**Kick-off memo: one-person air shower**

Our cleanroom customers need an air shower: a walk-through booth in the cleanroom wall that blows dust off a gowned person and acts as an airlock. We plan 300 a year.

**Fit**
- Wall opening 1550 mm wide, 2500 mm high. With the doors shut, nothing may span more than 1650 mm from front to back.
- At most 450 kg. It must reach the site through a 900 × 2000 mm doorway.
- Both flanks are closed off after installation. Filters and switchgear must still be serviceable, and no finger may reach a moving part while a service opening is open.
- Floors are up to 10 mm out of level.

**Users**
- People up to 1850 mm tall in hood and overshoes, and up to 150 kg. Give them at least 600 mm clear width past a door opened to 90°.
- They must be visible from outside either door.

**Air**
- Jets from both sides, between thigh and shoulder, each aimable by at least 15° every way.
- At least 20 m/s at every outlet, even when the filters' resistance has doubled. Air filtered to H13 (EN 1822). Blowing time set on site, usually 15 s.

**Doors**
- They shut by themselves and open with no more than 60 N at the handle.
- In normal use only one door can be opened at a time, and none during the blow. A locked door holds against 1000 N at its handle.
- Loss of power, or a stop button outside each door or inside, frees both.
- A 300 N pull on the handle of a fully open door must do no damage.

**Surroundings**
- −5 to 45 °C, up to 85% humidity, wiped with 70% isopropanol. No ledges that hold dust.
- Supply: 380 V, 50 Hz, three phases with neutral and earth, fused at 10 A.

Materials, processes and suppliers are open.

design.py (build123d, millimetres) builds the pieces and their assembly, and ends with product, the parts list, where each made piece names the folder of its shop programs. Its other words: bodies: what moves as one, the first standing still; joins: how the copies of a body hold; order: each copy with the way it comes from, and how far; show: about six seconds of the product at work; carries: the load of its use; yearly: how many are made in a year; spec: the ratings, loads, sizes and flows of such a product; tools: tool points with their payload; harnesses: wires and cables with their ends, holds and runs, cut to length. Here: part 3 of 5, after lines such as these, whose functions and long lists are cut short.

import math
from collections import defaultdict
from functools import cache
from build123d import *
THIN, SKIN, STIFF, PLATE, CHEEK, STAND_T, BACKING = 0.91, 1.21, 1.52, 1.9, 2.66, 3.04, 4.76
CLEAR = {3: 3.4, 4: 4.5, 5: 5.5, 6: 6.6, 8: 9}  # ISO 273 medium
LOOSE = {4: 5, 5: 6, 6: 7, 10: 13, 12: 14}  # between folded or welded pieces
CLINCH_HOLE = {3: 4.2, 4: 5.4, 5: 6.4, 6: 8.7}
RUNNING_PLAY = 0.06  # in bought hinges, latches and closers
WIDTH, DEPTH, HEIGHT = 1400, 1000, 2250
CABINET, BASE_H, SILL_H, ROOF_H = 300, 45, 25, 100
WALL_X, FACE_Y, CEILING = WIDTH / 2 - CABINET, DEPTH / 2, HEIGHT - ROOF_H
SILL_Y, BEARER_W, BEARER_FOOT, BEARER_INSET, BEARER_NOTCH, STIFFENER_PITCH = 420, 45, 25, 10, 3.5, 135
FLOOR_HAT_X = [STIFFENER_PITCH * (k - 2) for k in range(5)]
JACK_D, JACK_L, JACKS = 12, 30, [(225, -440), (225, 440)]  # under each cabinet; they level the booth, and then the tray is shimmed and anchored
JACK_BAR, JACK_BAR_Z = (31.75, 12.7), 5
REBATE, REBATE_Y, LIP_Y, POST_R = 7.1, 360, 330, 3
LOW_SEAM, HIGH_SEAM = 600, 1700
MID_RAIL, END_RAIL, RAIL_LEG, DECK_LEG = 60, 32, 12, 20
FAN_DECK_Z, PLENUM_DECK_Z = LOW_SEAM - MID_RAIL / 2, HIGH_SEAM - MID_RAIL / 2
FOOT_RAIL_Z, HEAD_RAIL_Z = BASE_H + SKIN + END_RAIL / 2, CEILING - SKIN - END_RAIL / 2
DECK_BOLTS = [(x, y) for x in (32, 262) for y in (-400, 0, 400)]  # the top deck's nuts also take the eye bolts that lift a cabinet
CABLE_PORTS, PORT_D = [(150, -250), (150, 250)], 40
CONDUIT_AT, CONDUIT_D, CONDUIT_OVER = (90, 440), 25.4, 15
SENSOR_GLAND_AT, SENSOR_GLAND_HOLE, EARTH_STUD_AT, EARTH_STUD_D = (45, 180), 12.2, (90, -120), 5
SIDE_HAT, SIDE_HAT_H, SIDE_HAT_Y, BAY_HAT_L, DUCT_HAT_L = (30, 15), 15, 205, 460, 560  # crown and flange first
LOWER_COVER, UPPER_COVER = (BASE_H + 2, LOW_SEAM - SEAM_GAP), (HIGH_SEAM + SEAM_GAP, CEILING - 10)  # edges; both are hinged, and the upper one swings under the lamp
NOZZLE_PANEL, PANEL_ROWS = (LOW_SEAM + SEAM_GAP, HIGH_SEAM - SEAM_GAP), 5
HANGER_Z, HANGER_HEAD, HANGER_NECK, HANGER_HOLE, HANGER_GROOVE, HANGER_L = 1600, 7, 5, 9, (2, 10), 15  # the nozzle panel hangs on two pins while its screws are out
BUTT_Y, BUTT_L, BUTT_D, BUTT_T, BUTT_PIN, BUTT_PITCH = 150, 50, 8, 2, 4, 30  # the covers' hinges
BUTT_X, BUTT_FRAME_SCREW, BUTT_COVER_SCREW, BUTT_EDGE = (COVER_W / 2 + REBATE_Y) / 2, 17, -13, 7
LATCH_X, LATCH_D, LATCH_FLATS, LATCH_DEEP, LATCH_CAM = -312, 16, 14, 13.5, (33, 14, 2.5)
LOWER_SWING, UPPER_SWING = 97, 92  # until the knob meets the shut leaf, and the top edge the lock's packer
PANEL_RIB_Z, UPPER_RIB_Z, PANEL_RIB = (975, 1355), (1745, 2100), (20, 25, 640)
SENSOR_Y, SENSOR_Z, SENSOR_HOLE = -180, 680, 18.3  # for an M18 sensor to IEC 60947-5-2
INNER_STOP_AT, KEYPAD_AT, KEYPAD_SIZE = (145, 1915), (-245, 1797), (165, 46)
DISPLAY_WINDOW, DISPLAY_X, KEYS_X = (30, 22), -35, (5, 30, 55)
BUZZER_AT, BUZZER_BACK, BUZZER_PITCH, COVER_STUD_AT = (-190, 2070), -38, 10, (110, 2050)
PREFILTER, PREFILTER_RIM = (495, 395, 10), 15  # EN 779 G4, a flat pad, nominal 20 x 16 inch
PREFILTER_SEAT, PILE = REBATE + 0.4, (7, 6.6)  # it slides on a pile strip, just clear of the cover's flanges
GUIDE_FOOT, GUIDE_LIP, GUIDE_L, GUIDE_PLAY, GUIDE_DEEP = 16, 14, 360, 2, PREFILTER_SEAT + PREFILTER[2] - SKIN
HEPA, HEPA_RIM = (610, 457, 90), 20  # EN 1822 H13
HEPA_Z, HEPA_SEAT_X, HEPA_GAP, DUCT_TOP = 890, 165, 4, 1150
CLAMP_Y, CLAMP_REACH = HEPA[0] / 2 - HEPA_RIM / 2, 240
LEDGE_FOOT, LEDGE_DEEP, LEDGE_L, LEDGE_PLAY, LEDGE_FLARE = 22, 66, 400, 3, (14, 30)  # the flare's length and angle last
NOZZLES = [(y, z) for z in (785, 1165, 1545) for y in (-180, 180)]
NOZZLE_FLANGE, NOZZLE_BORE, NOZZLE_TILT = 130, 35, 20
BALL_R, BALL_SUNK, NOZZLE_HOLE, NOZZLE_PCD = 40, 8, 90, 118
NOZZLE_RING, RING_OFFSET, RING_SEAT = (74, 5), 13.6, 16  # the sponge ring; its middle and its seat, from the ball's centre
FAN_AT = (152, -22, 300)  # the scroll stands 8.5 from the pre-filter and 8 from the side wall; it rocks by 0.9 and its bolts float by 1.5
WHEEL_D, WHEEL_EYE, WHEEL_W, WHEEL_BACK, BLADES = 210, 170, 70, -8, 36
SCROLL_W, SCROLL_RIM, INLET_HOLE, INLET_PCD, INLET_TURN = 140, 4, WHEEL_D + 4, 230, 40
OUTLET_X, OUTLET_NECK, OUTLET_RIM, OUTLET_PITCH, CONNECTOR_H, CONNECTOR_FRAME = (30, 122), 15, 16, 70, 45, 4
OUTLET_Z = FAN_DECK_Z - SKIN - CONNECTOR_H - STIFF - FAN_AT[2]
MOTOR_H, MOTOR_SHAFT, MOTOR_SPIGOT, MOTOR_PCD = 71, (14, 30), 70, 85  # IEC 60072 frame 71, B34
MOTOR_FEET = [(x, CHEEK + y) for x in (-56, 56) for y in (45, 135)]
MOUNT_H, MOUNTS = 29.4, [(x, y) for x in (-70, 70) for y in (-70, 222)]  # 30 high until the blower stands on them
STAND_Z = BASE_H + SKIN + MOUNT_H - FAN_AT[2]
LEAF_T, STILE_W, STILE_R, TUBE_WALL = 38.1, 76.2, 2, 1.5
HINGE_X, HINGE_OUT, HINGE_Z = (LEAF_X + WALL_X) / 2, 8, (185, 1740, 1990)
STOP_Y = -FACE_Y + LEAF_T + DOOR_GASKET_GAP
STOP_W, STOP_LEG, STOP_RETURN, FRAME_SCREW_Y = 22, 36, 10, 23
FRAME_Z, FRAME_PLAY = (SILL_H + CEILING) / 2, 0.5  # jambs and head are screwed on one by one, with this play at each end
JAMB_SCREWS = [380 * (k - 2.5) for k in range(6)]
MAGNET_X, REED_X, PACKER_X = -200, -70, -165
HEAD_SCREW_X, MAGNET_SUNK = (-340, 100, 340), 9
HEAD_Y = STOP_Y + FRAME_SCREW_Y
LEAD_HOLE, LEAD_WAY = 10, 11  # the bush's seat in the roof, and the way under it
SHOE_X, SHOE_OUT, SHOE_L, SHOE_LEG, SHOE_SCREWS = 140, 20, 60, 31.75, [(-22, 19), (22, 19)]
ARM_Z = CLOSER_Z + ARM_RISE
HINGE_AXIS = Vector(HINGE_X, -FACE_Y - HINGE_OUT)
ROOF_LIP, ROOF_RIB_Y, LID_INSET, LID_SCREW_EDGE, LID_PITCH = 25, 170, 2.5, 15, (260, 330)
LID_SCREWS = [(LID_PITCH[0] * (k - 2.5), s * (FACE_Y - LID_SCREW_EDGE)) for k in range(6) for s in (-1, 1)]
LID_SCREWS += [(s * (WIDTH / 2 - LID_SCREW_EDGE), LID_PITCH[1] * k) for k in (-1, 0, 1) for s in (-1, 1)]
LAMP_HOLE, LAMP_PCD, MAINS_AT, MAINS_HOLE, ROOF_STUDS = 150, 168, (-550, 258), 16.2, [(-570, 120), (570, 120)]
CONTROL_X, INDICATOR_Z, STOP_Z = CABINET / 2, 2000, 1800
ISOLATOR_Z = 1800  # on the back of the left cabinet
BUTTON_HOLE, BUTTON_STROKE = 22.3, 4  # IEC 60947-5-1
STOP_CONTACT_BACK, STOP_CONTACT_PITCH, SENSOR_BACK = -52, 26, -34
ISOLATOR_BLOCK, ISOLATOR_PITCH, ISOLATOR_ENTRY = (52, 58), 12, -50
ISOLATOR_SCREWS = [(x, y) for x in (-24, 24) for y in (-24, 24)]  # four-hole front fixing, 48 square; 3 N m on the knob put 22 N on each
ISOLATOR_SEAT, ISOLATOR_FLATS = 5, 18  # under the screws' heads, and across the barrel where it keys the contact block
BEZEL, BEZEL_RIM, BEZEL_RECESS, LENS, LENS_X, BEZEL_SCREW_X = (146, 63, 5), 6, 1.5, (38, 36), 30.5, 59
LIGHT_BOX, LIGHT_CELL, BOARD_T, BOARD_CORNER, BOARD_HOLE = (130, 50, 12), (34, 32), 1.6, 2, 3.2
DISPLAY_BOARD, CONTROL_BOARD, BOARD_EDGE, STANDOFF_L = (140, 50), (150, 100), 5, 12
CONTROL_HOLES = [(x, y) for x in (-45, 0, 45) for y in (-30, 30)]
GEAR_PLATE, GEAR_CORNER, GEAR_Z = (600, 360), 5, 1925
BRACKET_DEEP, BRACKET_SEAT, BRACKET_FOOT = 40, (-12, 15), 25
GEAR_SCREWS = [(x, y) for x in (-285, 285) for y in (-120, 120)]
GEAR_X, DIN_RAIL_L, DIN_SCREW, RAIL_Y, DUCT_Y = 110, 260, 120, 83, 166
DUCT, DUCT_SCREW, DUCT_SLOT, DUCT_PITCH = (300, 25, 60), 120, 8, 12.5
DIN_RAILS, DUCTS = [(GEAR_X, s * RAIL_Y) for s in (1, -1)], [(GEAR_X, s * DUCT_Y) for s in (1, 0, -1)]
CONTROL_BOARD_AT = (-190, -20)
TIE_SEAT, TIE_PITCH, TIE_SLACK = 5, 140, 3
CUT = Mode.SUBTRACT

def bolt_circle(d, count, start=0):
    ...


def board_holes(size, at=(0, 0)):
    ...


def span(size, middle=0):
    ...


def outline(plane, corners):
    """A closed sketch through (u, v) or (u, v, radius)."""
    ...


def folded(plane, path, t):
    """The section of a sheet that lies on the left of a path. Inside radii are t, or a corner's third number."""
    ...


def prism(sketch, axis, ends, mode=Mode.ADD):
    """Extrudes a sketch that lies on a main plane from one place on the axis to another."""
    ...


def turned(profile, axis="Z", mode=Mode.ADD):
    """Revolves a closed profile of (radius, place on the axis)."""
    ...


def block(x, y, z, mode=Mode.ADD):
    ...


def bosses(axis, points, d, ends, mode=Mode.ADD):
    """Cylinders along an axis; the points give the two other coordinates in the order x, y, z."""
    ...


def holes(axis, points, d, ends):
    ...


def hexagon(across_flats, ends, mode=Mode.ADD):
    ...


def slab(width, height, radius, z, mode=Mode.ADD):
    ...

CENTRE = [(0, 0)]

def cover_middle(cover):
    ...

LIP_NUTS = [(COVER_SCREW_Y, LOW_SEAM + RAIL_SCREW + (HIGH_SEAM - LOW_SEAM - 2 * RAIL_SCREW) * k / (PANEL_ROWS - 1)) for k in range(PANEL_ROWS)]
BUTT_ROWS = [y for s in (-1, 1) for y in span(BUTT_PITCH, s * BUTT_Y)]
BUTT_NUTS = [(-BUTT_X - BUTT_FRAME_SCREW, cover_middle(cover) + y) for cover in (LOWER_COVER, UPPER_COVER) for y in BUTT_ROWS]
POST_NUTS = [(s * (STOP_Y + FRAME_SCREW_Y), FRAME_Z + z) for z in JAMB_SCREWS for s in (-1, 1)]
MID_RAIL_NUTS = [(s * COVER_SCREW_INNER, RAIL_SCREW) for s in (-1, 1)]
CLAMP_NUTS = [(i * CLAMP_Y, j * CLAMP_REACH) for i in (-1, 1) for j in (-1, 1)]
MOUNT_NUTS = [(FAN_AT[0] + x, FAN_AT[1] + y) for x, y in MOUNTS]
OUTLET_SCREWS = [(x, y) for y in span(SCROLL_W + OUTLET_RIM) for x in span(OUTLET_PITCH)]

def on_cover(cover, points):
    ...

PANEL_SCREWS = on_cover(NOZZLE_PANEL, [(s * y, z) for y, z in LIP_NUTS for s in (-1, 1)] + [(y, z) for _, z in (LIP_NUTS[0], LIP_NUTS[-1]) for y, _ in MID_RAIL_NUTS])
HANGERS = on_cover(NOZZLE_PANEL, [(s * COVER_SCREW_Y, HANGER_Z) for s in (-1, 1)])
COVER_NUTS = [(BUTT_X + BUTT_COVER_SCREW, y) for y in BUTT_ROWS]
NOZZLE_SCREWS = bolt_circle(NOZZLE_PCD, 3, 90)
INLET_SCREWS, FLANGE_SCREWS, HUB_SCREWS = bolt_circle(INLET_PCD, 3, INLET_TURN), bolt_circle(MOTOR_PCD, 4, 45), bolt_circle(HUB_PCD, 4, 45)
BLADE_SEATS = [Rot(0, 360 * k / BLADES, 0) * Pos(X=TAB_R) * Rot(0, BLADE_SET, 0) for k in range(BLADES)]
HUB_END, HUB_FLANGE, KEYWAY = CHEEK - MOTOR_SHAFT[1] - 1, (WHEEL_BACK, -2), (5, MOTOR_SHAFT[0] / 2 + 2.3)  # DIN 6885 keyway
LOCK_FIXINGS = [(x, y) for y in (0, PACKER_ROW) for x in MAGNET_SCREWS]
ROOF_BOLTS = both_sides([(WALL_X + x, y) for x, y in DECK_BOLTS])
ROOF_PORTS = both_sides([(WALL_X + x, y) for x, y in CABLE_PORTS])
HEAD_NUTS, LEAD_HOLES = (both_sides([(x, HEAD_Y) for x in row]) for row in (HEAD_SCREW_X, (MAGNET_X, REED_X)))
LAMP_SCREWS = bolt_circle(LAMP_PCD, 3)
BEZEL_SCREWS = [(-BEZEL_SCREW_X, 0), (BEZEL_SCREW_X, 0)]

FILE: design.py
def circuit_board(size, fixings):
    with BuildPart() as board:
        slab(size[0], size[1], BOARD_CORNER, (0, BOARD_T))
        holes("Z", fixings, BOARD_HOLE, (0, BOARD_T))
    return board.part


@cache
def make_indicator_board():
    return circuit_board(LIGHT_BOX, BEZEL_SCREWS)


@cache
def make_display_board():
    return circuit_board(DISPLAY_BOARD, board_holes(DISPLAY_BOARD))


@cache
def make_control_board():
    return circuit_board(CONTROL_BOARD, CONTROL_HOLES)


@cache
def make_keypad():
    with BuildPart() as pad:
        slab(*KEYPAD_SIZE, 3, (0, 1))
        block(span(DISPLAY_WINDOW[0] + 4, DISPLAY_X), span(DISPLAY_WINDOW[1] + 4), (0, 1), CUT)
        bosses("Z", [(x, 0) for x in KEYS_X], 14, (1, 1.5))
    return pad.part


@cache
def make_keypad_window():
    with BuildPart() as window:
        block(span(DISPLAY_WINDOW[0] + 4, DISPLAY_X), span(DISPLAY_WINDOW[1] + 4), (0, 1))
    return window.part


@cache
def make_stop_legend_ring():
    with BuildPart() as ring:
        turned([(BUTTON_HOLE / 2, 0), (30, 0), (30, 2.5, 1.5), (17, 4), (BUTTON_HOLE / 2, 4)])
    return ring.part


BARREL = [(0, -22), (11, -22), (11, -18), (10.4, -18), (10.4, -15), (11, -15)]
BARREL_SOCKET = [(r + 0.05 * bool(r), z) for r, z in [*BARREL, (11, -13), (0, -13)]]


@cache
def make_stop_button_body():
    with BuildPart() as body:
        turned([*BARREL, (11, 4), (15, 4), (15, 14), (13, 16), (6, 16), (6, 10), (8, 10), (8, 1), (0, 1)])
    return body.part


@cache
def make_stop_button_head():
    under = 16 + BUTTON_STROKE
    with BuildPart() as head:
        turned([(0, 6), (7.95, 6), (7.95, 10), (5.95, 10), (5.95, under), (20, under), (20, 30, 4), (8, 32, 20), (0, 32)])
    return head.part


@cache
def make_panel_nut():
    with BuildPart() as nut:
        turned([(11, 0), (14.5, 0), (14.5, 6), (11, 6)])
        holes("Z", bolt_circle(30, 8), 3, (2, 6))
    return nut.part


@cache
def make_stop_contact():
    with BuildPart() as contact:
        slab(30, 40, 2, (STOP_CONTACT_BACK, -13))
        turned(BARREL_SOCKET, mode=CUT)
        holes("Z", [(0, y) for y in span(STOP_CONTACT_PITCH)], 6, (STOP_CONTACT_BACK, STOP_CONTACT_BACK + 4))  # terminal screws
    return contact.part


@cache
def make_buzzer():
    with BuildPart() as buzzer:
        turned([(0, BUZZER_BACK), (9.5, BUZZER_BACK), (9.5, -20), (11, -20), (11, 0), (14.5, 0), (14.5, 10, 2), (0, 10)])
        holes("Z", CENTRE + bolt_circle(14, 6), 3, (4, 10))
    return buzzer.part


@cache
def make_isolator_front():
    with BuildPart() as plate:
        turned([*BARREL, (11, 0), (0, 0)])
        for s in (-1, 1):
            block((s * ISOLATOR_FLATS / 2, s * BUTTON_HOLE / 2), span(BUTTON_HOLE), (-22, -12), CUT)
        slab(64, 64, 5, (0, 10))
        holes("Z", ISOLATOR_SCREWS, CLEAR[4], (0, 10))
        holes("Z", ISOLATOR_SCREWS, 9, (ISOLATOR_SEAT, 10))
        holes("Z", CENTRE, 8, (-10, 10))
        block((-2, 15), (-2, 15), (2, 6), CUT)  # room for the knob's quarter turn
    return plate.part


@cache
def make_isolator_knob():
    with BuildPart() as knob:
        turned([(0, -9.9), (3.95, -9.9), (3.95, 10.1), (24, 10.1), (24, 16, 2), (0, 16)])
        slab(12, 46, 4, (16, 32))
        block(span(4), (0, 13), (2.1, 5.9))
    return knob.part


@cache
def make_isolator_block():
    ways, edge = device_ways(4 * ISOLATOR_PITCH, 4), ISOLATOR_BLOCK[1] / 2
    with BuildPart() as contacts:
        slab(*ISOLATOR_BLOCK, 3, (-62, -13))
        turned(BARREL_SOCKET, mode=CUT)
        for s in (-1, 1):
            block((s * (ISOLATOR_FLATS / 2 + 0.05), s * BUTTON_HOLE / 2), span(BUTTON_HOLE), (-23, -13))
            holes("Z", [(x, s * (edge - 7)) for x in ways], 6, (-62, -58))  # terminal screws
            holes("Y", [(x, ISOLATOR_ENTRY) for x in ways], 5, (s * edge, s * (edge - 3)))
    return contacts.part


@cache
def make_beam_sensor():
    with BuildPart() as sensor:
        turned([(0, 2), (7, 2), (7, 3), (11, 3), (12, 2), (12, 0), (9, 0), (9, -28), (4, -30), (4, SENSOR_BACK), (0, SENSOR_BACK)])
    return sensor.part


@cache
def make_reflector():
    with BuildPart() as disc:
        turned([(2.25, 0), (25, 0), (25, 6, 2), (4.5, 6), (4.5, 3), (2.25, 3)])
    return disc.part


@cache
def make_lamp_housing():
    with BuildPart() as lamp:
        turned([(65, -4), (90, -4, 2), (90, 0), (LAMP_HOLE / 2 - 1, 0), (LAMP_HOLE / 2 - 1, 22, 4), (0, 22), (0, 14), (62, 14), (62, -1), (65, -1)])
        holes("Z", LAMP_SCREWS, CLEAR[4], (-4, 0))
    return lamp.part


@cache
def make_lamp_diffuser():
    with BuildPart() as disc:
        bosses("Z", CENTRE, 130, (-4, -1))
    return disc.part


# ---------------------------------------------------------------- switchgear: the plate's face on z = 0, y is up

CONTROL_POSTS = [(CONTROL_BOARD_AT[0] + x, CONTROL_BOARD_AT[1] + y) for x, y in CONTROL_HOLES]
RAIL_FIXINGS = [(x + s * DIN_SCREW, y) for x, y in DIN_RAILS for s in (-1, 1)]
DUCT_FIXINGS = [(x + s * DUCT_SCREW, y) for x, y in DUCTS for s in (-1, 1)]


@cache
def make_gear_plate():
    sheet = (-PLATE, 0)
    with BuildPart() as plate:
        slab(*GEAR_PLATE, GEAR_CORNER, sheet)
        holes("Z", GEAR_SCREWS, LOOSE[5], sheet)
        holes("Z", RAIL_FIXINGS + DUCT_FIXINGS, CLINCH_HOLE[4], sheet)
        holes("Z", CONTROL_POSTS, CLINCH_HOLE[3], sheet)
    return plate.part


@cache
def make_gear_bracket():
    """A Z strip: the plate lies on z = 0, the foot is welded to the side wall."""
    (edge, web), foot = BRACKET_SEAT, STIFF - BRACKET_DEEP
    with BuildPart() as bracket:
        prism(folded(Plane.XZ, [(web + BRACKET_FOOT, foot), (web, foot), (web, 0), (edge, 0)], STIFF), "Y", span(GEAR_PLATE[1]))
        holes("Z", {(0, y) for _, y in GEAR_SCREWS}, CLINCH_HOLE[5], (-STIFF, 0))
    return bracket.part


@cache
def make_din_rail():
    half = [(17.5, 7.5), (17.5, 6.5), (13.5, 6.5), (13.5, 0)]  # IEC 60715 TH 35-7.5
    with BuildPart() as top_hat:
        prism(outline(Plane.YZ, [(12.5, 1), (12.5, 7.5), *half, *[(-y, z) for y, z in half[::-1]], (-12.5, 7.5), (-12.5, 1)]), "X", span(DIN_RAIL_L))
        holes("Z", [(-DIN_SCREW, 0), (DIN_SCREW, 0)], CLEAR[4], (0, 1))
    return top_hat.part


def device_ways(width, poles):
    return [width * ((k + 0.5) / poles - 0.5) for k in range(poles)]


def entry_height(deep, tier=0):
    return round(deep * 0.7) - 12 - 7 * tier


@cache
def make_rail_device(width, height, deep, poles, tiers=1, lever=False):
    """A unit that clips on the rail, with a terminal for each pole above and below; each tier takes a wire."""
    shoulder, ways = entry_height(deep) + 12, device_ways(width, poles)
    with BuildPart() as device:
        block(span(width), span(height), (4, shoulder))
        block(span(width), span(min(45, height / 2)), (shoulder, deep))
        block(span(width), span(35), (6.5, 7.5), CUT)
        block(span(width), span(33.8), (4, 6.5), CUT)
        for s in (-1, 1):
            holes("Z", [(x, s * (height / 2 - 7)) for x in ways], min(6, width / poles - 2), (shoulder - 4, shoulder))
            holes("Y", [(x, entry_height(deep, tier)) for x in ways for tier in range(tiers)], min(5, width / poles - 2), (s * height / 2, s * (height / 2 - 3)))
        if lever:
            block(span(width - 6), (2, 9), (deep, deep + 9))
    return device.part


@cache
def make_wiring_duct():
    length, width, height = DUCT
    with BuildPart() as duct:
        block(span(length), span(width), (0, height))
        block(span(length), span(width + 1.2), (height - 2, height))  # the lid's catch
        block(span(length), span(width - 3), (1.5, height), CUT)
        with GridLocations(DUCT_PITCH, 0, round(length / DUCT_PITCH) - 1, 1):
            block(span(DUCT_SLOT), span(width + 2), (10, height), CUT)
        holes("Z", [(-DUCT_SCREW, 0), (DUCT_SCREW, 0)], CLEAR[4], (0, 1.5))
    return duct.part


@cache
def make_duct_lid():
    length, width, height = DUCT
    with BuildPart() as lid:
        block(span(length), span(width + 3.6), (height - 4, height + 1.2))
        block(span(length), span(width + 1.2), (height - 2, height), CUT)
        block(span(length), span(width), (height - 4, height), CUT)
    return lid.part


@cache
def make_tie_mount():
    """The cable lies along x."""
    with BuildPart() as mount:
        slab(20, 20, 2, (0, 1.5))
        block(span(10), span(8), (1.5, TIE_SEAT))
        block(span(5), span(8), (1.5, TIE_SEAT - 1.5), CUT)
    return mount.part


@cache
def make_gland(d, across_flats, height, bore):
    with BuildPart() as gland:
        turned([(0, -8), (d / 2, -8), (d / 2, 5.5), (across_flats * 0.56, 5.5), (across_flats * 0.56, height, 4), (0, height)])
        hexagon(across_flats, (0, 3.5))
        holes("Z", CENTRE, bore, (-8, height))
    return gland.part


@cache
def make_blanking_plug():
    with BuildPart() as plug:
        bosses("Z", CENTRE, 12, (-8, 0))
        hexagon(15, (0, 3.5))
    return plug.part


@cache
def make_grommet():
    """Its lower lip is tapered, to push through the hole."""
    r, grip = PORT_D / 2, SKIN
    with BuildPart() as ring:
        turned([(r - 4, -grip - 3), (r - 1, -grip - 3), (r + 1.5, -grip), (r, -grip), (r, grip), (r + 3, grip), (r + 3, grip + 2), (r - 4, grip + 2)])
    return ring.part


def cable_bush(r, shank, flange=2):
    """shank: its outside from the tip to the flange, as (excess over r, z)."""
    with BuildPart() as bush:
        turned([(r - 1.2, shank[0][1]), *[(r + excess, z) for excess, z in shank], (r + 2, 0), (r + 2, flange), (r - 1.2, flange, 1)])
    return bush.part


@cache
def make_conduit_bush():
    barbs = [(excess, z + rise) for z in (-10, -7, -4) for excess, rise in ((-0.4, 0), (0, 1.5), (0, 2.5), (-0.4, 2.5))]
    return cable_bush(CONDUIT_D / 2 - TUBE_WALL, barbs + [(-0.4, 0)])


@cache
def make_lead_bush():
    """Its flange stands proud of the lock saddle's floor, and keeps the lead off that edge."""
    return cable_bush(LEAD_HOLE / 2, [(-0.3, -6), (0.4, -SKIN - 0.1), (0, -SKIN - 0.1), (0, 0)], flange=4)


@cache
def make_deck_plug():
    r = LOOSE[JACK_D] / 2
    with BuildPart() as plug:
        turned([(0, 0), (r - 1.2, 0), (r - 1.2, -6), (r - 0.3, -6), (r + 0.4, -SKIN - 0.1), (r, -SKIN - 0.1), (r, 0), (r + 2, 0), (r + 2, 2, 1), (0, 2)])
    return plug.part


# ---------------------------------------------------------------- standard parts

SCREW_HEADS = {  # across, high, key
    "ISO7380": {4: (7.6, 2.2, 2.5), 5: (9.5, 2.75, 3), 6: (10.5, 3.3, 4)},
    "ISO4762": {5: (8.5, 5, 4), 6: (10, 6, 5)},
    "ISO10642": {5: (11.2, 3.1, 3)},
    "ISO7045": {3: (5.6, 2.4, 3), 4: (8, 3.1, 4.4)},
    "ISO4017": {6: (10, 4, 0)},
}


@cache
def make_screw(standard, d, length):
    across, high, key = SCREW_HEADS[standard][d]
    r, head = d / 2, across / 2
    tip = [(0, -length), (r - 0.1 * d, -length), (r, 0.1 * d - length)]
    with BuildPart() as screw:
        if standard == "ISO10642":
            turned([*tip, (r, -high), (head, 0), (0, 0)])
            hexagon(key, (-2.2, 0), CUT)
        elif standard == "ISO4017":
            turned([*tip, (r, 0), (0, 0)])
            hexagon(across, (0, high))
        elif standard == "ISO7045":
            turned([*tip, (r, 0), (head, 0), (head, high, high * 0.6), (0, high)])
            block(span(key), span(0.2 * d), (high * 0.3, high), CUT)
            block(span(0.2 * d), span(key), (high * 0.3, high), CUT)
        else:
            crown = [(head, high, 0.5)] if standard == "ISO4762" else [(head, 0.15 * high), (0.72 * head, high, 0.6 * high)]
            turned([*tip, (r, 0), (head, 0), *crown, (0, high)])
            hexagon(key, (0.42 * high, high), CUT)
    return screw.part


@cache
def make_set_screw(d, length):
    with BuildPart() as screw:
        turned([(0, -length), (0.38 * d, -length), (d / 2, 0.12 * d - length), (d / 2, 0), (0, 0)])
        hexagon(d / 2, (-0.4 * d, 0), CUT)
    return screw.part


@cache
def make_nut(d, across_flats, height):
    with BuildPart() as nut:
        hexagon(across_flats, (0, height))
        holes("Z", CENTRE, d, (0, height))
    return nut.part


@cache
def make_locking_nut(d, across_flats, height, overall):
    with BuildPart() as nut:
        hexagon(across_flats, (0, height))
        turned([(0, height), (0.47 * across_flats, height), (0.4 * across_flats, overall), (0, overall)])  # holds the nylon ring
        holes("Z", CENTRE, d, (0, overall))
    return nut.part


@cache
def make_flanged_sleeve(bore, outside, length, flange):
    """The flange lies under z = 0."""
    rim, thick = flange[0] / 2, flange[1]
    with BuildPart() as sleeve:
        turned([(bore / 2, -thick), (rim, -thick), (rim, 0), (outside / 2, 0), (outside / 2, length), (bore / 2, length)])
    return sleeve.part


@cache
def make_washer(bore, outside, thick):
    with BuildPart() as washer:
        bosses("Z", CENTRE, outside, (0, thick))
        holes("Z", CENTRE, bore, (0, thick))
    return washer.part


@cache
def make_clinch_nut(d, outside, height):
    with BuildPart() as nut:
        turned([(d / 2, -0.9), (CLINCH_HOLE[d] / 2, -0.9), (CLINCH_HOLE[d] / 2, 0), (outside / 2, 0), (outside / 2, height), (d / 2, height)])
    return nut.part


@cache
def make_pin(d, length):
    with BuildPart() as pin:
        turned([(0, 0), (d / 2, 0), (d / 2, length - 0.1 * d), (0.4 * d, length), (0, length)])
    return pin.part


@cache
def make_o_ring(bore, cord):
    with BuildPart() as ring:
        Torus((bore + cord) / 2, cord / 2)
    return ring.part


# ================================================================ where each copy stands, what it is joined to, and when it goes in

PLACES, BODIES, JOINS = defaultdict(list), defaultdict(list), []
MOTION = defaultdict(list)
FLIP, TO_X, TO_MINUS_X, TO_Y, TO_MINUS_Y = Rot(180, 0, 0), Rot(0, 90, 0), Rot(0, -90, 0), Rot(-90, 0, 0), Rot(90, 0, 0)
HERE, HALF_TURN = Location(), Rot(0, 0, 180)
UP, DOWN, RIGHT, LEFT, BACK, FORE = (0, 0, 1), (0, 0, -1), (1, 0, 0), (-1, 0, 0), (0, 1, 0), (0, -1, 0)


def put(piece, *places, body="booth"):
    """Stands copies of a piece and gives their names."""
    names = [f"{piece}-{len(PLACES[piece]) + k + 1}" for k in range(len(places))]
    PLACES[piece] += places
    BODIES[body] += names
    return names


def join(these, those, how):
    JOINS.extend([a, b, how] for a in these for b in those)
    return these


def point(frame, *xyz):
    return [round(v, 3) + 0 for v in (frame * Pos(*xyz)).position]


def aim(frame, way):
    return [round(v, 4) + 0 for v in (frame * Pos(*way)).position - frame.position]


def place_of(name):
    piece, _, number = name.rpartition("-")
    return PLACES[piece][int(number) - 1]


def body_of(name):
    return next(body for body, copies in BODIES.items() if name in copies)


def fit(names, way=UP, travel=40):
    """Steps that bring copies in along a direction of their own."""
    steps = defaultdict(list)
    for name in names:
        steps[tuple(aim(place_of(name), way))].append(name)
    return [{"put": copies, "from": list(direction), "travel": travel} for direction, copies in steps.items()]


def lead(names, frame, *moves):
    """A step with several moves, from the copies' place outward."""
    return [{"put": names, "path": [aim(frame, move) for move in moves]}]


def by_door(steps, frame=None):
    """Carries the last step's way on: out of its bay, into the chamber and through the entry."""
    last = steps[-1]
    path = last.get("path") or [[v * last["travel"] for v in last["from"]]]
    starts = [frame.position] if frame else [place_of(name).position for name in last["put"]]
    x, y, z = (round(v) for v in sum(map(Vector, path), sum(starts, Vector()) / len(starts)))
    past_post = [[0, -y, 0]] if abs(y) > LIP_Y else []
    into_chamber = [[math.copysign(WALL_X / 2, x) - x, 0, 0]]
    return steps[:-1] + [{"put": last["put"], "path": path + past_post + into_chamber + [[0, 0, FRAME_Z - z], [0, -DEPTH, 0]]}]


def first(names):
    return [{"put": names}]


def group(name, steps, frame, *moves, **more):
    """Builds something aside and brings it in."""
    return [{"group": name, "steps": steps}, lead(["@" + name], frame, *moves)[0] | more]


def over(frame, points, z=0):
    return [frame * Pos(x, y, z) for x, y in points]


def under(frame, points, z=0):
    return [place * FLIP for place in over(frame, points, z)]


def clinch(d, sheet, places, frame=HERE, *onward):
    nuts = join(put(f"Clinch nut M{d}", *places, body=body_of(sheet[0])), sheet, "press")  # the sheet flows into an undercut of the shank
    return [{"put": nuts, "path": [aim(places[0], (0, 0, 8)), *(aim(frame, move) for move in onward)]}]


BONDS = {}


def earth_stud(name, sheet, place):
    """A clinched stud, and the washer on which its wire's ring lies."""
    stud = join(put("Earth stud", place, body=body_of(sheet[0])), sheet, "press")
    BONDS[name], = put("Washer M5", place * Pos(Z=SKIN), body=body_of(sheet[0]))
    return fit(stud, DOWN)


def earth_nuts(*names):
    washers = [BONDS[name] for name in names]
    return fit(put("Nut M5", *[place_of(washer) * Pos(Z=1.8) for washer in washers], body=body_of(washers[0])))


def front(x, z):
    """On the entry face, z outward."""
    return Pos(x, -FACE_Y, z) * TO_MINUS_Y


def wall(z, depth=0):
    """On the chamber's right wall or behind it, z into the chamber."""
    return Pos(WALL_X + depth, 0, z) * Rot(0, 0, -90) * TO_MINUS_Y


def lay_base():
    """TIG stitch welded, ground and passivated."""
    tray, middle, jacks = put("Base tray", HERE), (BASE_H + STIFF) / 2, []
    steps = first(tray)
    for side, hand in ((HERE, "right"), (HALF_TURN, "left")):
        at = side * Pos(WALL_X, 0)
        inner, outer = put("Inner bearer", at * Pos(Z=middle)), put("Outer bearer", at * Pos(CABINET - BEARER_INSET, 0, middle) * HALF_TURN)
        ladder, far_side = (first(join(beam, tray, "weld")) + clinch(6, beam, under(at, bolts, BASE_H - STIFF)) for beam, bolts in ((inner, DECK_BOLTS[:3]), (outer, DECK_BOLTS[3:])))
        ladder += fit(join(put("Jack bar", *over(at, [(0, y) for _, y in JACKS], JACK_BAR_Z)), inner + outer, "weld"), RIGHT, 60)
        steps += group(f"{hand} bearers", ladder + group(f"{hand} outer bearer", far_side, side, (60, 0, 0)), side, (0, 0, 60))
        jacks += put("Jack screw", *over(at, JACKS, JACK_L))
    steps += fit(join(put("Sill", *[side * Pos(0, -SILL_Y) for side in (HERE, HALF_TURN)]), tray, "weld"), travel=60)
    return steps + fit(join(put("Floor stiffener", *[Pos(x, 0, STIFF) for x in FLOOR_HAT_X]), tray, "weld"), travel=60) + fit(jacks, UP, 60)


GEAR_BACK = HALF_TURN * wall(GEAR_Z, CABINET - SKIN - BRACKET_DEEP)
GEAR_FACE = GEAR_BACK * Pos(Z=PLATE)
OPENINGS = {}  # the lips and rails round each hinged cover

def lay_cabinet(side, hand):
    """Each loose post takes its clinch nuts on the horn of the press. Then all is laser stitch welded from inside; the seams of the air path are sealed last."""
    at = side * Pos(WALL_X, 0)
    hinge_side, control_side = put(f"{hand.capitalize()} hinge post", at), put("Control post", at)
    shell = hinge_side + join(control_side, hinge_side, "weld")  # along the edges of the seam's flanges

    def stiffen(piece, middle):
        hats = put(piece, *over(side * wall(middle, CABINET - SKIN), [(SIDE_HAT_Y, 0), (-SIDE_HAT_Y, 0)]))
        for stiffener, half in zip(hats, shell):
            join([stiffener], [half], "weld")
        return fit(hats, UP, CABINET + 20)

    hinge_nuts, control_nuts = (clinch(5, [half], [at * Pos(SKIN, y, z) * TO_X for y, z in POST_NUTS if y * s > 0]) for s, half in zip((-1, 1), shell))
    hinge_nuts += clinch(4, hinge_side, [at * Pos(SKIN, y, z) * TO_X for y, z in BUTT_NUTS])
    steps = first(hinge_side) + hinge_nuts + group(f"{hand} control post", first(control_side) + control_nuts, at, (0, 40, 0))

    fan_deck = join(put("Fan deck", at * Pos(Z=FAN_DECK_Z)), shell, "weld")
    steps += stiffen("Bay stiffener", FAN_DECK_Z - DECK_LEG - BAY_HAT_L / 2)
    steps += fit(fan_deck, UP, 1650) + stiffen("Duct stiffener", (FAN_DECK_Z + DUCT_TOP) / 2)

    seat = side * wall(HEPA_Z, HEPA_SEAT_X)
    filter_wall = join(put("Filter wall", at * Pos(HEPA_SEAT_X, 0, HEPA_Z)), shell + fan_deck, "weld")
    edges = ((0, HEPA[1] / 2), (90, HEPA[0] / 2 + LEDGE_PLAY), (180, HEPA[1] / 2 + LEDGE_PLAY), (270, HEPA[0] / 2 + LEDGE_PLAY))
    ledge = join(put("Filter ledge", *[at * Pos(HEPA_SEAT_X, 0, HEPA_Z) * Rot(turn, 0, 0) * Pos(Z=-edge) for turn, edge in edges]), filter_wall, "weld")
    steps += group(f"{hand} filter wall", first(filter_wall) + clinch(6, filter_wall, under(seat, CLAMP_NUTS, -STIFF)) + fit(ledge, LEFT), at, (0, 0, 1650))
    plenum_deck = join(put("Plenum deck", at * Pos(Z=PLENUM_DECK_Z)), shell, "weld")
    steps += stiffen("Bay stiffener", PLENUM_DECK_Z - DECK_LEG - BAY_HAT_L / 2) + fit(plenum_deck, UP, 550)
    conduit = join(put("Conduit", at * Pos(*CONDUIT_AT, FAN_DECK_Z)), fan_deck + plenum_deck, "weld")
    steps += fit(conduit, UP, 1650)
    steps += lead(join(put("Hinge plate", *[at * Pos(SKIN, HINGE_AXIS.Y, z) for z in HINGE_Z]), hinge_side, "weld"), at, (30, 0, 0), (0, 300, 0), (-150, 0, 0))
    lips = []
    for s, turn, upright in zip((-1, 1), (HALF_TURN, HERE), shell):
        lip = join(put("Cover lip", at * Pos(X=REBATE + SKIN / 2) * turn), [upright], "weld")
        nuts = [at * Pos(REBATE + SKIN, s * y, z) * TO_X for y, z in LIP_NUTS]
        steps += group(lip[0].lower(), first(lip) + clinch(5, lip, nuts), at, (0, -s * 40, 0), (-150, 0, 0))
        lips += lip
    if hand == "left":
        for s, turn, half in ((1, HERE, hinge_side), (-1, HALF_TURN, control_side)):
            bracket = join(put("Gear bracket", GEAR_BACK * Pos(s * GEAR_SCREWS[-1][0], 0) * turn), half, "weld")
            nuts = under(GEAR_BACK, [p for p in GEAR_SCREWS if p[0] * s > 0], -STIFF)
            steps += group(bracket[0].lower(), first(bracket) + clinch(5, bracket, nuts), at, (-300, 0, 0))

    floor_deck = join(put("Floor deck", at * Pos(Z=BASE_H)), shell, "weld")
    steps += group(f"{hand} floor deck", first(floor_deck) + clinch(6, floor_deck, under(at, MOUNT_NUTS, BASE_H)), at, (0, 0, -60))
    top_deck = join(put("Top deck", at * Pos(Z=CEILING)), shell, "weld")
    stud = earth_stud(hand, top_deck, *under(at, [EARTH_STUD_AT], CEILING))
    steps += group(f"{hand} top deck", first(top_deck) + clinch(6, top_deck, under(at, DECK_BOLTS, CEILING - SKIN)) + stud, at, (0, 0, 60))
    rails = [join(put("End rail", at * Pos(REBATE, 0, z)), on, "weld")[0] for z, on in ((FOOT_RAIL_Z, floor_deck), (HEAD_RAIL_Z, top_deck))]  # one leg laps its deck
    steps += fit(rails, LEFT, 60)
    for cover, end_rail, z, turn, on in ((LOWER_COVER, rails[0], LOW_SEAM, HERE, fan_deck), (UPPER_COVER, rails[1], HIGH_SEAM, FLIP, plenum_deck)):
        place = at * Pos(REBATE, 0, z) * turn
        bar = join(put("Mid rail", place), on + lips, "weld")
        steps += group(bar[0].lower(), first(bar) + clinch(5, bar, [place * Pos(SKIN, *nut) * TO_X for nut in MID_RAIL_NUTS]), at, (-60, 0, 0))
        OPENINGS[hand, cover] = lips + bar + [end_rail]
    beads = join(put("Duct sealant", at), fan_deck + filter_wall, "glue") + join(put("Plenum sealant", at * Pos(Z=PLENUM_DECK_Z)), plenum_deck, "glue")
    beads += join(put("Seam sealant", at * Pos(X=CABINET)), shell, "glue")
    for pierced, z in ((fan_deck, FAN_DECK_Z), (plenum_deck, PLENUM_DECK_Z)):
        beads += join(put("Conduit sealant", at * Pos(*CONDUIT_AT, z)), pierced + conduit, "glue")
    steps.append({"put": beads, "in_place": "poured"})  # gunned in and tooled
    steps = group(f"{hand} cabinet", steps, at, (0, 0, 100))
    for pair in zip(DECK_BOLTS[:3], DECK_BOLTS[3:]):
        steps += by_door(fit(put("Button screw M6x10", *over(at, pair, BASE_H + SKIN)), UP, 60))
    return steps


def lay_door_frame(side, end):
    at = side * Pos(0, STOP_Y)
    stands = [at * Pos(WALL_X, 0, FRAME_Z), at * Pos(-WALL_X, 0, FRAME_Z) * Rot(0, 180, 0)]
    steps = lead(put("Frame head", at * Pos(Z=CEILING)), at, (0, 0, -20), (0, -160, 0))
    steps += fit(put("Button screw M5x8", *under(at, [(x, FRAME_SCREW_Y) for x in HEAD_SCREW_X], CEILING - STIFF)))
    for jamb in stands:
        steps += fit(put("Jamb", jamb), FORE, 120) + fit(put("Button screw M5x8", *[jamb * Pos(-STIFF, FRAME_SCREW_Y, z) * TO_MINUS_X for z in JAMB_SCREWS]))
    return steps


def lay_roof():
    at = Pos(Z=CEILING)
    roof = put("Roof box", at)
    steps = first(roof) + clinch(5, roof, over(at, HEAD_NUTS, SKIN)) + clinch(4, roof, over(at, LAMP_SCREWS, SKIN))
    for name, place in zip(("roof left", "roof right"), over(at, ROOF_STUDS)):
        steps += earth_stud(name, roof, place)
    for s in (-1, 1):
        for k, half, inward in ((0, WIDTH / 2, (-s * 30, 0, 0)), (1, FACE_Y, (0, -s * 30, 0))):
            steps += clinch(5, roof, under(at, [p for p in LID_SCREWS if s * p[k] > half - ROOF_LIP], ROOF_H - 2 * SKIN), at, inward, (0, 0, 60))
    steps += fit(join(put("Roof rib", *[side * Pos(0, ROOF_RIB_Y, CEILING + ROOF_H / 2) for side in (HERE, HALF_TURN)]), roof, "weld"), UP, 120)
    steps += fit(join(put("Shoe backing", *[side * front(SHOE_X, ARM_Z) * Pos(Z=-SKIN) for side in (HERE, HALF_TURN)]), roof, "weld"), DOWN)
    for side in (HERE, HALF_TURN):
        seat = side * at * Pos(MAGNET_X, HEAD_Y, SKIN)
        saddle = join(put("Lock saddle", seat), roof, "weld")
        steps += group(saddle[0].lower(), first(saddle) + clinch(5, saddle, over(seat, LOCK_FIXINGS, STAND_T)), side, (0, 40, 0), (0, 0, 120))
    entry = Pos(*MAINS_AT, HEIGHT - SKIN)
    steps += fit(join(put("Gland bracket", entry), roof, "weld"), UP, 120)
    steps = group("roof", steps, at, (0, 0, 100)) + fit(put("Button screw M6x10", *over(at, ROOF_BOLTS, SKIN)))
    steps += lead(put("Grommet", *over(at, ROOF_PORTS)), at, (0, 0, 40), (0, -90, 0), (0, 0, 80)) + fit([BONDS["roof left"], BONDS["roof right"]])
    steps += fit(put("Mains gland", entry)) + lead(put("Gland nut M16", *under(entry, CENTRE, -PLATE)), at, (0, 0, -20), (0, -90, 0), (0, 0, 60))
    steps += fit(join(put("Lead bush", *over(at, LEAD_HOLES, SKIN)), roof, "snap"))
    return steps + by_door(fit(put("Lamp housing", at) + put("Lamp diffuser", at), DOWN)) + by_door(fit(put("Pan screw M4x10", *under(at, LAMP_SCREWS, -4))))


def lay_blower(side, hand):
    # The wheel is balanced on its hub. Every screw that has no lock nut goes in with threadlocker, which is not drawn
    at, fan = side * Pos(WALL_X, 0) * Pos(*FAN_AT), f"{hand} fan"
    motor, back, inlet = at * Pos(Y=CHEEK), at * Pos(Y=WHEEL_BACK), -SCROLL_W - STIFF

    def facing(points, y, turn=TO_MINUS_Y):
        return [at * Pos(x, y, z) * turn for x, z in points]

    disc, ring = put("Wheel disc", back, body=fan), put("Wheel ring", back * Pos(Y=-STIFF - WHEEL_W), body=fan)
    blades = put("Wheel blade", *[back * Pos(Y=-STIFF) * seat for seat in BLADE_SEATS], body=fan)
    wheel = first(disc) + fit(join(blades, disc + ring, "weld"), FORE) + fit(ring, FORE)  # the tabs are fused from outside
    wheel += fit(put("Wheel hub", at, body=fan), BACK) + fit(put("Button screw M5x8", *facing(HUB_SCREWS, WHEEL_BACK - STIFF), body=fan))

    mouth = at * Pos(sum(OUTLET_X) / 2, -SCROLL_W / 2, OUTLET_Z)
    wrap = put("Scroll wrap", at)
    cheek, inlet_cheek, flange = put("Motor cheek", at), put("Inlet cheek", at * Pos(Y=-SCROLL_W)), put("Outlet flange", mouth)
    join(cheek + inlet_cheek, wrap + flange, "weld")
    scroll = first(inlet_cheek) + clinch(4, inlet_cheek, facing(INLET_SCREWS, -SCROLL_W, TO_Y)) + fit(wrap, BACK) + fit(cheek, BACK) + fit(join(flange, wrap, "weld"))

    case, shaft = put("Motor case", motor), put("Motor shaft", motor, body=fan)
    unit = first(case + shaft) + fit(put("Shaft key", motor, body=fan)) + group(f"{hand} scroll", scroll, at, (0, -80, 0))
    unit += fit(put("Button screw M6x12", *facing(FLANGE_SCREWS, 0))) + group(f"{hand} wheel", wheel, at, (0, -150, 0))
    unit += fit(put("Hub washer", *facing(CENTRE, HUB_END), body=fan)) + fit(put("Cap screw M5x12", *facing(CENTRE, HUB_END - 1.5), body=fan))
    unit += fit(put("Inlet ring", at * Pos(Y=inlet)), FORE) + fit(put("Inlet guard", at * Pos(Y=inlet - THIN)), FORE)
    unit += fit(put("Pan screw M4x8", *facing(INLET_SCREWS, inlet - THIN - CHEEK)))
    joint = mouth * Pos(Z=STIFF)
    unit += lead(put("Connector frame", joint, joint * Pos(Z=CONNECTOR_H) * FLIP) + put("Connector sleeve", joint), at, (0, 0, 40))
    unit += fit(put("Button screw M4x6", *under(mouth, OUTLET_SCREWS)), UP, 20)

    steps = by_door(fit(put("Rubber mount", *over(at, MOUNTS, STAND_Z - MOUNT_H)), UP, 60))
    steps += by_door(fit(put("Blower stand", at))) + by_door(fit(put("Button screw M6x10", *over(at, MOUNTS, STAND_Z + STAND_T))))
    steps += by_door(group(f"{hand} blower", unit, at, (-200, 0, 0)), at)
    steps += by_door(fit(put("Hex bolt M6x20", *under(at, MOTOR_FEET, -MOTOR_H - STAND_T))))
    for s, feet in ((-1, MOTOR_FEET[:2]), (1, MOTOR_FEET[2:])):
        steps += by_door(lead(put("Nut M6", *over(at, feet, 8 - MOTOR_H)), at, (0, 0, 10), (s * 30, 0, 0), (0, 0, 200)))
    steps += by_door(fit(put("Outlet guard", joint * Pos(Z=CONNECTOR_H + SKIN)), UP, 200))
    steps += by_door(fit(put("Pan screw M4x10", *over(joint, OUTLET_SCREWS, CONNECTOR_H + SKIN + CHEEK)), UP, 200))
    MOTION["joints"].append({"name": fan, "type": "hinge", "on": "booth", "moves": fan, "at": point(motor, 0, 85, 0), "axis": aim(at, FORE)})
    MOTION["drives"].append({"joint": fan, "by": case + shaft, "rated": 1.9, "peak": 4.2, "speed": 2800 * 6, "brake": False})
    return steps


def lay_hepa(side, hand):
    face = side * wall(HEPA_Z, HEPA_SEAT_X - HEPA_GAP - HEPA[2])
    cell = put("HEPA filter frame", face) + put("HEPA filter pack", face) + put("HEPA filter gasket", face * Pos(Z=-HEPA[2] - HEPA_GAP / 2))
    join(cell[:1], ["Filter ledge-5" if hand == "left" else "Filter ledge-1"], "rests")
    steps = by_door(fit(cell)) + by_door(fit(put("Clamp spacer", *over(face, CLAMP_NUTS))))
    steps += by_door(fit(put("Filter clamp", *over(face, [(-CLAMP_Y, 0), (CLAMP_Y, 0)]))))
    return steps + by_door(fit(put("Cap screw M6x110", *over(face, CLAMP_NUTS, PLATE)), UP, 120))


def lay_stop_button(at, name, on="booth"):
    body, head = put("Stop button body", at, body=on), put("Stop button head", at, body=name)
    MOTION["joints"].append({"name": name, "type": "slide", "on": on, "moves": name, "at": point(at, 0, 0, 12), "axis": aim(at, DOWN),
                             "range": [0, BUTTON_STROKE], "holds_by": body + head})  # it latches when pressed, and a twist frees it
    MOTION["stops"] += [{"joint": name, "at": stop, "between": head + body} for stop in (0, BUTTON_STROKE)]
    steps = fit(put("Stop legend ring", at, body=on)) + fit(body + head) + fit(put("Panel nut", *under(at, CENTRE, -SKIN), body=on))
    return steps + fit(join(put("Stop contact", at, body=on), body, "snap"), DOWN)


def lay_outer_controls(side, end):
    at = side * front(-WALL_X - CONTROL_X, INDICATOR_Z)
    board_z = -SKIN - LIGHT_BOX[2] - BOARD_T
    bezel = put("Indicator bezel", at)
    steps = fit(bezel) + fit(join(put("Indicator lens", *over(at, [(-LENS_X, 0), (LENS_X, 0)])), bezel, "glue"))
    steps += fit(put("Bezel screw", *over(at, BEZEL_SCREWS, BEZEL[2] - BEZEL_RECESS)))
    steps += fit(put("Light box", at * Pos(Z=-SKIN)), DOWN) + fit(put("Indicator board", at * Pos(Z=board_z)), DOWN) + fit(put("Nut M3", *under(at, BEZEL_SCREWS, board_z)))
    return steps + by_door(lay_stop_button(side * front(-WALL_X - CONTROL_X, STOP_Z), f"{end} stop button"))


def lay_isolator():
    at = HALF_TURN * front(WALL_X + CONTROL_X, ISOLATOR_Z)
    plate, knob = put("Isolator front", at), put("Isolator knob", at, body="isolator")
    MOTION["joints"].append({"name": "isolator", "type": "hinge", "on": "booth", "moves": "isolator", "at": point(at, 0, 0, 0), "axis": aim(at, DOWN),
                             "range": [0, 90], "holds_by": plate + knob})
    steps = fit(plate + knob) + fit(put("Pan screw M4x12", *over(at, ISOLATOR_SCREWS, ISOLATOR_SEAT)))
    return steps + by_door(fit(put("Lock nut M4", *under(at, ISOLATOR_SCREWS, -SKIN)))) + by_door(fit(join(put("Isolator block", at), plate, "snap"), DOWN))


def lay_cable_ways(side, hand):
    at = side * Pos(WALL_X, 0)
    ends = over(at, [CONDUIT_AT], PLENUM_DECK_Z + CONDUIT_OVER) + under(at, [CONDUIT_AT], FAN_DECK_Z - CONDUIT_OVER)
    steps = []
    for mouth in ends:
        steps += by_door(fit(join(put("Conduit bush", mouth), ["Conduit-2" if hand == "left" else "Conduit-1"], "press"), UP, 80))
    steps += by_door(fit(put("Sensor gland" if hand == "left" else "Blanking plug", *over(at, [SENSOR_GLAND_AT], FAN_DECK_Z)), UP, 90))
    steps += by_door(fit(put("Gland nut M12", *under(at, [SENSOR_GLAND_AT], FAN_DECK_Z - SKIN))))
    for place in over(at, JACKS, BASE_H + SKIN):
        steps += by_door(fit(join(put("Deck plug", place), ["Floor deck-2" if hand == "left" else "Floor deck-1"], "snap"), UP, 60))
    return steps + fit([BONDS[hand]])


RAIL_DEVICES = {  # wide, high, deep, poles, wires in a terminal, lever
    "Fan breaker": (54, 82, 72, 3, 1, True), "Control breaker": (36, 82, 72, 2, 1, True),
    "Contactor": (45, 77, 90, 5, 2), "Overload relay": (45, 80, 90, 5), "Power supply": (52.5, 90, 60, 6),
    "Terminal": (6.2, 46, 47, 1, 2), "Earth terminal": (6.2, 46, 47, 1), "End clamp": (9.5, 44, 36, 1),
}
RAIL_ROWS = [["Contactor", "Fan breaker", "Control breaker", "Power supply"],
             ["Earth terminal", "Overload relay", "Overload relay", "Earth terminal"] + ["Terminal"] * 4 + ["Earth terminal"] * 3]
RAIL_STARTS = (RAIL_DEVICES["Earth terminal"][0], 0)  # the contactor stands over the first relay


def lay_switchgear():
    at = GEAR_FACE
    plate, posts = put("Gear plate", at), CONTROL_POSTS
    steps = first(plate) + clinch(4, plate, under(at, RAIL_FIXINGS + DUCT_FIXINGS, -PLATE))
    steps += fit(join(put("Standoff", *over(at, posts, -PLATE)), plate, "press"), DOWN)
    rails, ducts = put("DIN rail", *over(at, DIN_RAILS)), put("Wiring duct", *over(at, DUCTS))
    steps += fit(rails + ducts, UP, 70) + fit(put("Pan screw M4x8", *over(at, RAIL_FIXINGS, 1), *over(at, DUCT_FIXINGS, 1.5)), UP, 80)
    for top_hat, x, (_, y), row in zip(rails, RAIL_STARTS, DIN_RAILS, RAIL_ROWS):
        for device in ["End clamp", *row, "End clamp"]:
            width = RAIL_DEVICES[device][0]
            steps += fit(join(put(device, at * Pos(x + width / 2, y)), [top_hat], "snap"), UP, 110)  # earth terminals and end clamps are also screwed tight on it
            x += width
    steps += fit(put("Control board", at * Pos(*CONTROL_BOARD_AT, STANDOFF_L - PLATE)), UP, 60)
    steps += fit(put("Pan screw M3x6", *over(at, posts, STANDOFF_L - PLATE + BOARD_T)))
    return by_door(group("switchgear", steps, at, (0, 0, 100)), at) + by_door(fit(put("Button screw M5x8", *over(at, GEAR_SCREWS))))


def close_wiring():
    lids = put("Duct lid", *PLACES["Wiring duct"])
    for k, lid in enumerate(lids, 1):
        join([lid], [f"Wiring duct-{k}"], "snap")
    return by_door(fit(lids))


def lay_nozzles(at, hand):
    centres = over(at, on_cover(NOZZLE_PANEL, NOZZLES), -BALL_SUNK)
    rear, fore = (put("Nozzle O-ring", *[c * Pos(Z=s * RING_OFFSET) for c in centres]) for s in (-1, 1))
    balls = []
    for k, (centre, ring) in enumerate(zip(centres, fore)):
        name = f"{hand} nozzle {k + 1}"
        balls += put("Nozzle ball", centre, body=name)
        MOTION["joints"].append({"name": name, "type": "ball", "on": "booth", "moves": name, "at": point(centre, 0, 0, 0), "axis": aim(centre, UP),
                                 "range": [-NOZZLE_TILT, NOZZLE_TILT], "holds_by": [ring, balls[-1]]})
    steps = fit(put("Nozzle socket", *centres)) + fit(put("Pan screw M4x8", *[p for c in centres for p in over(c, NOZZLE_SCREWS, BALL_SUNK + THIN)]))
    steps += fit(fore, DOWN) + fit(balls, DOWN, 90) + fit(rear, DOWN) + fit(put("Nozzle retainer", *centres), DOWN, 60)
    return steps + fit(put("Nut M4", *[p for c in centres for p in under(c, NOZZLE_SCREWS, BALL_SUNK - SKIN - THIN)]))


def lay_nozzle_panel(side, hand):
    at = side * wall(cover_middle(NOZZLE_PANEL))
    behind, panel = at * Pos(Z=-SKIN), put(f"{hand.capitalize()} nozzle panel", at)
    beam = on_cover(NOZZLE_PANEL, [(SENSOR_Y if hand == "left" else -SENSOR_Y, SENSOR_Z)])
    welded = put("Panel rib", *over(behind, on_cover(NOZZLE_PANEL, [(0, z) for z in PANEL_RIB_Z]))) + put("Hanger pin", *under(behind, HANGERS))
    steps = first(panel) + lead(join(welded, panel, "weld"), at, (0, 0, -40)) + lay_nozzles(at, hand)  # spot and stud welded
    if hand == "left":
        steps += fit(put("Beam sensor", *over(at, beam))) + fit(put("Sensor nut", *under(behind, beam)))
    else:
        steps += fit(put("Reflector", *over(at, beam))) + fit(put("Pan screw M4x10", *over(at, beam, 3))) + fit(put("Nut M4", *under(behind, beam)))
    strip = join(put("Nozzle panel gasket", at * Pos(Z=-(SKIN + REBATE) / 2 - 0.1)), panel, "glue")
    steps += fit(strip, DOWN, 80) + fit(join(put("Cover spacer", *over(behind, PANEL_SCREWS)), strip, "press"), DOWN)
    unhook = (0, (HANGER_HOLE - HANGER_NECK) / 2 - 0.5, 0)
    return by_door(group(panel[0].lower(), steps, at, unhook, (0, 0, 100)), at) + by_door(fit(put("Button screw M5x12", *over(at, PANEL_SCREWS))))


def lay_prefilter(at, panel, cover):
    behind, side = at * Pos(Z=-SKIN), PREFILTER[0] / 2 + GUIDE_PLAY
    places = [behind * Pos(x, y) * Rot(0, 0, turn) for x, y, turn in ((0, -PREFILTER[1] / 2, 180), (-side, 0, 90), (side, 0, 270))]
    guides = join(put("Prefilter guide", *places, body=cover), panel, "weld")  # spot welded
    seat = at * Pos(Z=-PREFILTER_SEAT)
    rim = join(put("Prefilter frame", seat, body=cover), guides[:1], "rests")
    steps = fit(guides, DOWN) + lead(join(put("Prefilter seal", behind, body=cover), panel, "glue"), at, (0, 0, -10), (0, 500, 0))
    return steps + fit(rim + join(put("Prefilter mat", seat, body=cover) + put("Prefilter mesh", seat, body=cover), rim, "glue"), BACK, 500)


def lay_inner_controls(at, panel, cover):
    keys, button, buzzer = over(at, on_cover(UPPER_COVER, [KEYPAD_AT, INNER_STOP_AT, BUZZER_AT]))
    posts, board_z = board_holes(DISPLAY_BOARD), -STANDOFF_L - BOARD_T
    steps = fit(join(put("Standoff", *under(keys, posts), body=cover), panel, "press"), DOWN) + earth_stud("cover", panel, *under(at, on_cover(UPPER_COVER, [COVER_STUD_AT])))
    steps += fit(put("Display board", keys * Pos(Z=board_z), body=cover), DOWN) + fit(put("Pan screw M3x6", *under(keys, posts, board_z), body=cover))
    steps += fit(join(put("Keypad", keys, body=cover), panel, "glue") + put("Keypad window", keys, body=cover))
    steps += fit([BONDS["cover"]]) + earth_nuts("cover") + lay_stop_button(button, "inner stop button", cover)
    steps += fit(put("Buzzer", buzzer, body=cover), UP, 50) + fit(put("Panel nut", *under(buzzer, CENTRE, -SKIN), body=cover), UP, 50)
    for name, (x, z, turn) in COVER_TIES.items():
        HOLDS[name], = join(put("Tie mount", at * Pos(x, z - cover_middle(UPPER_COVER), -SKIN) * Rot(0, 0, turn) * FLIP, body=cover), panel, "glue")
    return steps + fit([HOLDS[name] for name in COVER_TIES])


def lay_latch(at, cover):
    name = f"{cover} latch"
    housing, knob = put("Latch housing", at, body=cover), put("Latch knob", at, body=name)
    MOTION["joints"].append({"name": name, "type": "hinge", "on": cover, "moves": name, "at": point(at, 0, 0, 0), "axis": aim(at, UP), "range": [0, 90], "holds_by": housing + knob})
    back = -LATCH_DEEP - RUNNING_PLAY - LATCH_CAM[2]
    steps = fit(housing + knob) + fit(put("Latch nut", *under(at, CENTRE, -SKIN), body=cover))
    return steps + fit(put("Latch cam", at, body=name), DOWN) + fit(put("Pan screw M4x8", *under(at, CENTRE, back), body=name))


def lay_hinged_covers(side, hand):
    steps = []
    for edges, level, piece, swing in ((LOWER_COVER, "lower", "Lower cover", LOWER_SWING), (UPPER_COVER, "upper", f"{hand.capitalize()} upper cover", UPPER_SWING)):
        at, cover, frame = side * wall(cover_middle(edges)), f"{hand} {level} cover", OPENINGS[hand, edges]
        panel, butts = put(piece, at, body=cover), over(at, [(BUTT_X, -BUTT_Y), (BUTT_X, BUTT_Y)])
        MOTION["joints"].append({"name": cover, "type": "hinge", "on": "booth", "moves": cover, "at": point(butts[0], 0, 0, BUTT_D / 2), "axis": UP,
                                 "range": [0, swing], "after": {f"{cover} latch": 90}})
        MOTION["stops"].append({"joint": cover, "at": 0, "between": panel + frame[1:2]})
        built = first(panel) + clinch(4, panel, under(at, COVER_NUTS, -SKIN))
        if edges is LOWER_COVER:
            built += lay_prefilter(at, panel, cover)
        else:
            built += fit(join(put("Panel rib", *over(at, on_cover(edges, [(0, z) for z in UPPER_RIB_Z]), -SKIN), body=cover), panel, "weld"), DOWN)
            built += lay_inner_controls(at, panel, cover) if hand == "left" else []
        built += lay_latch(at * Pos(X=LATCH_X), cover) + fit(put("Butt frame leaf", *butts) + put("Butt cover leaf", *butts, body=cover))
        built += fit(put("Button screw M4x6", *over(at, COVER_NUTS, BUTT_T), body=cover))
        steps += by_door(fit(join(put(f"{level.capitalize()} cover seal", side * wall(0, REBATE)), frame, "glue")), at)
        steps += by_door(group(cover, built, at, (0, 0, 100)), at)  # it is hung with its latch open
        steps += by_door(fit(put("Button screw M4x6", *over(at, [(BUTT_X + BUTT_FRAME_SCREW, y) for y in BUTT_ROWS], BUTT_T))))
    return steps
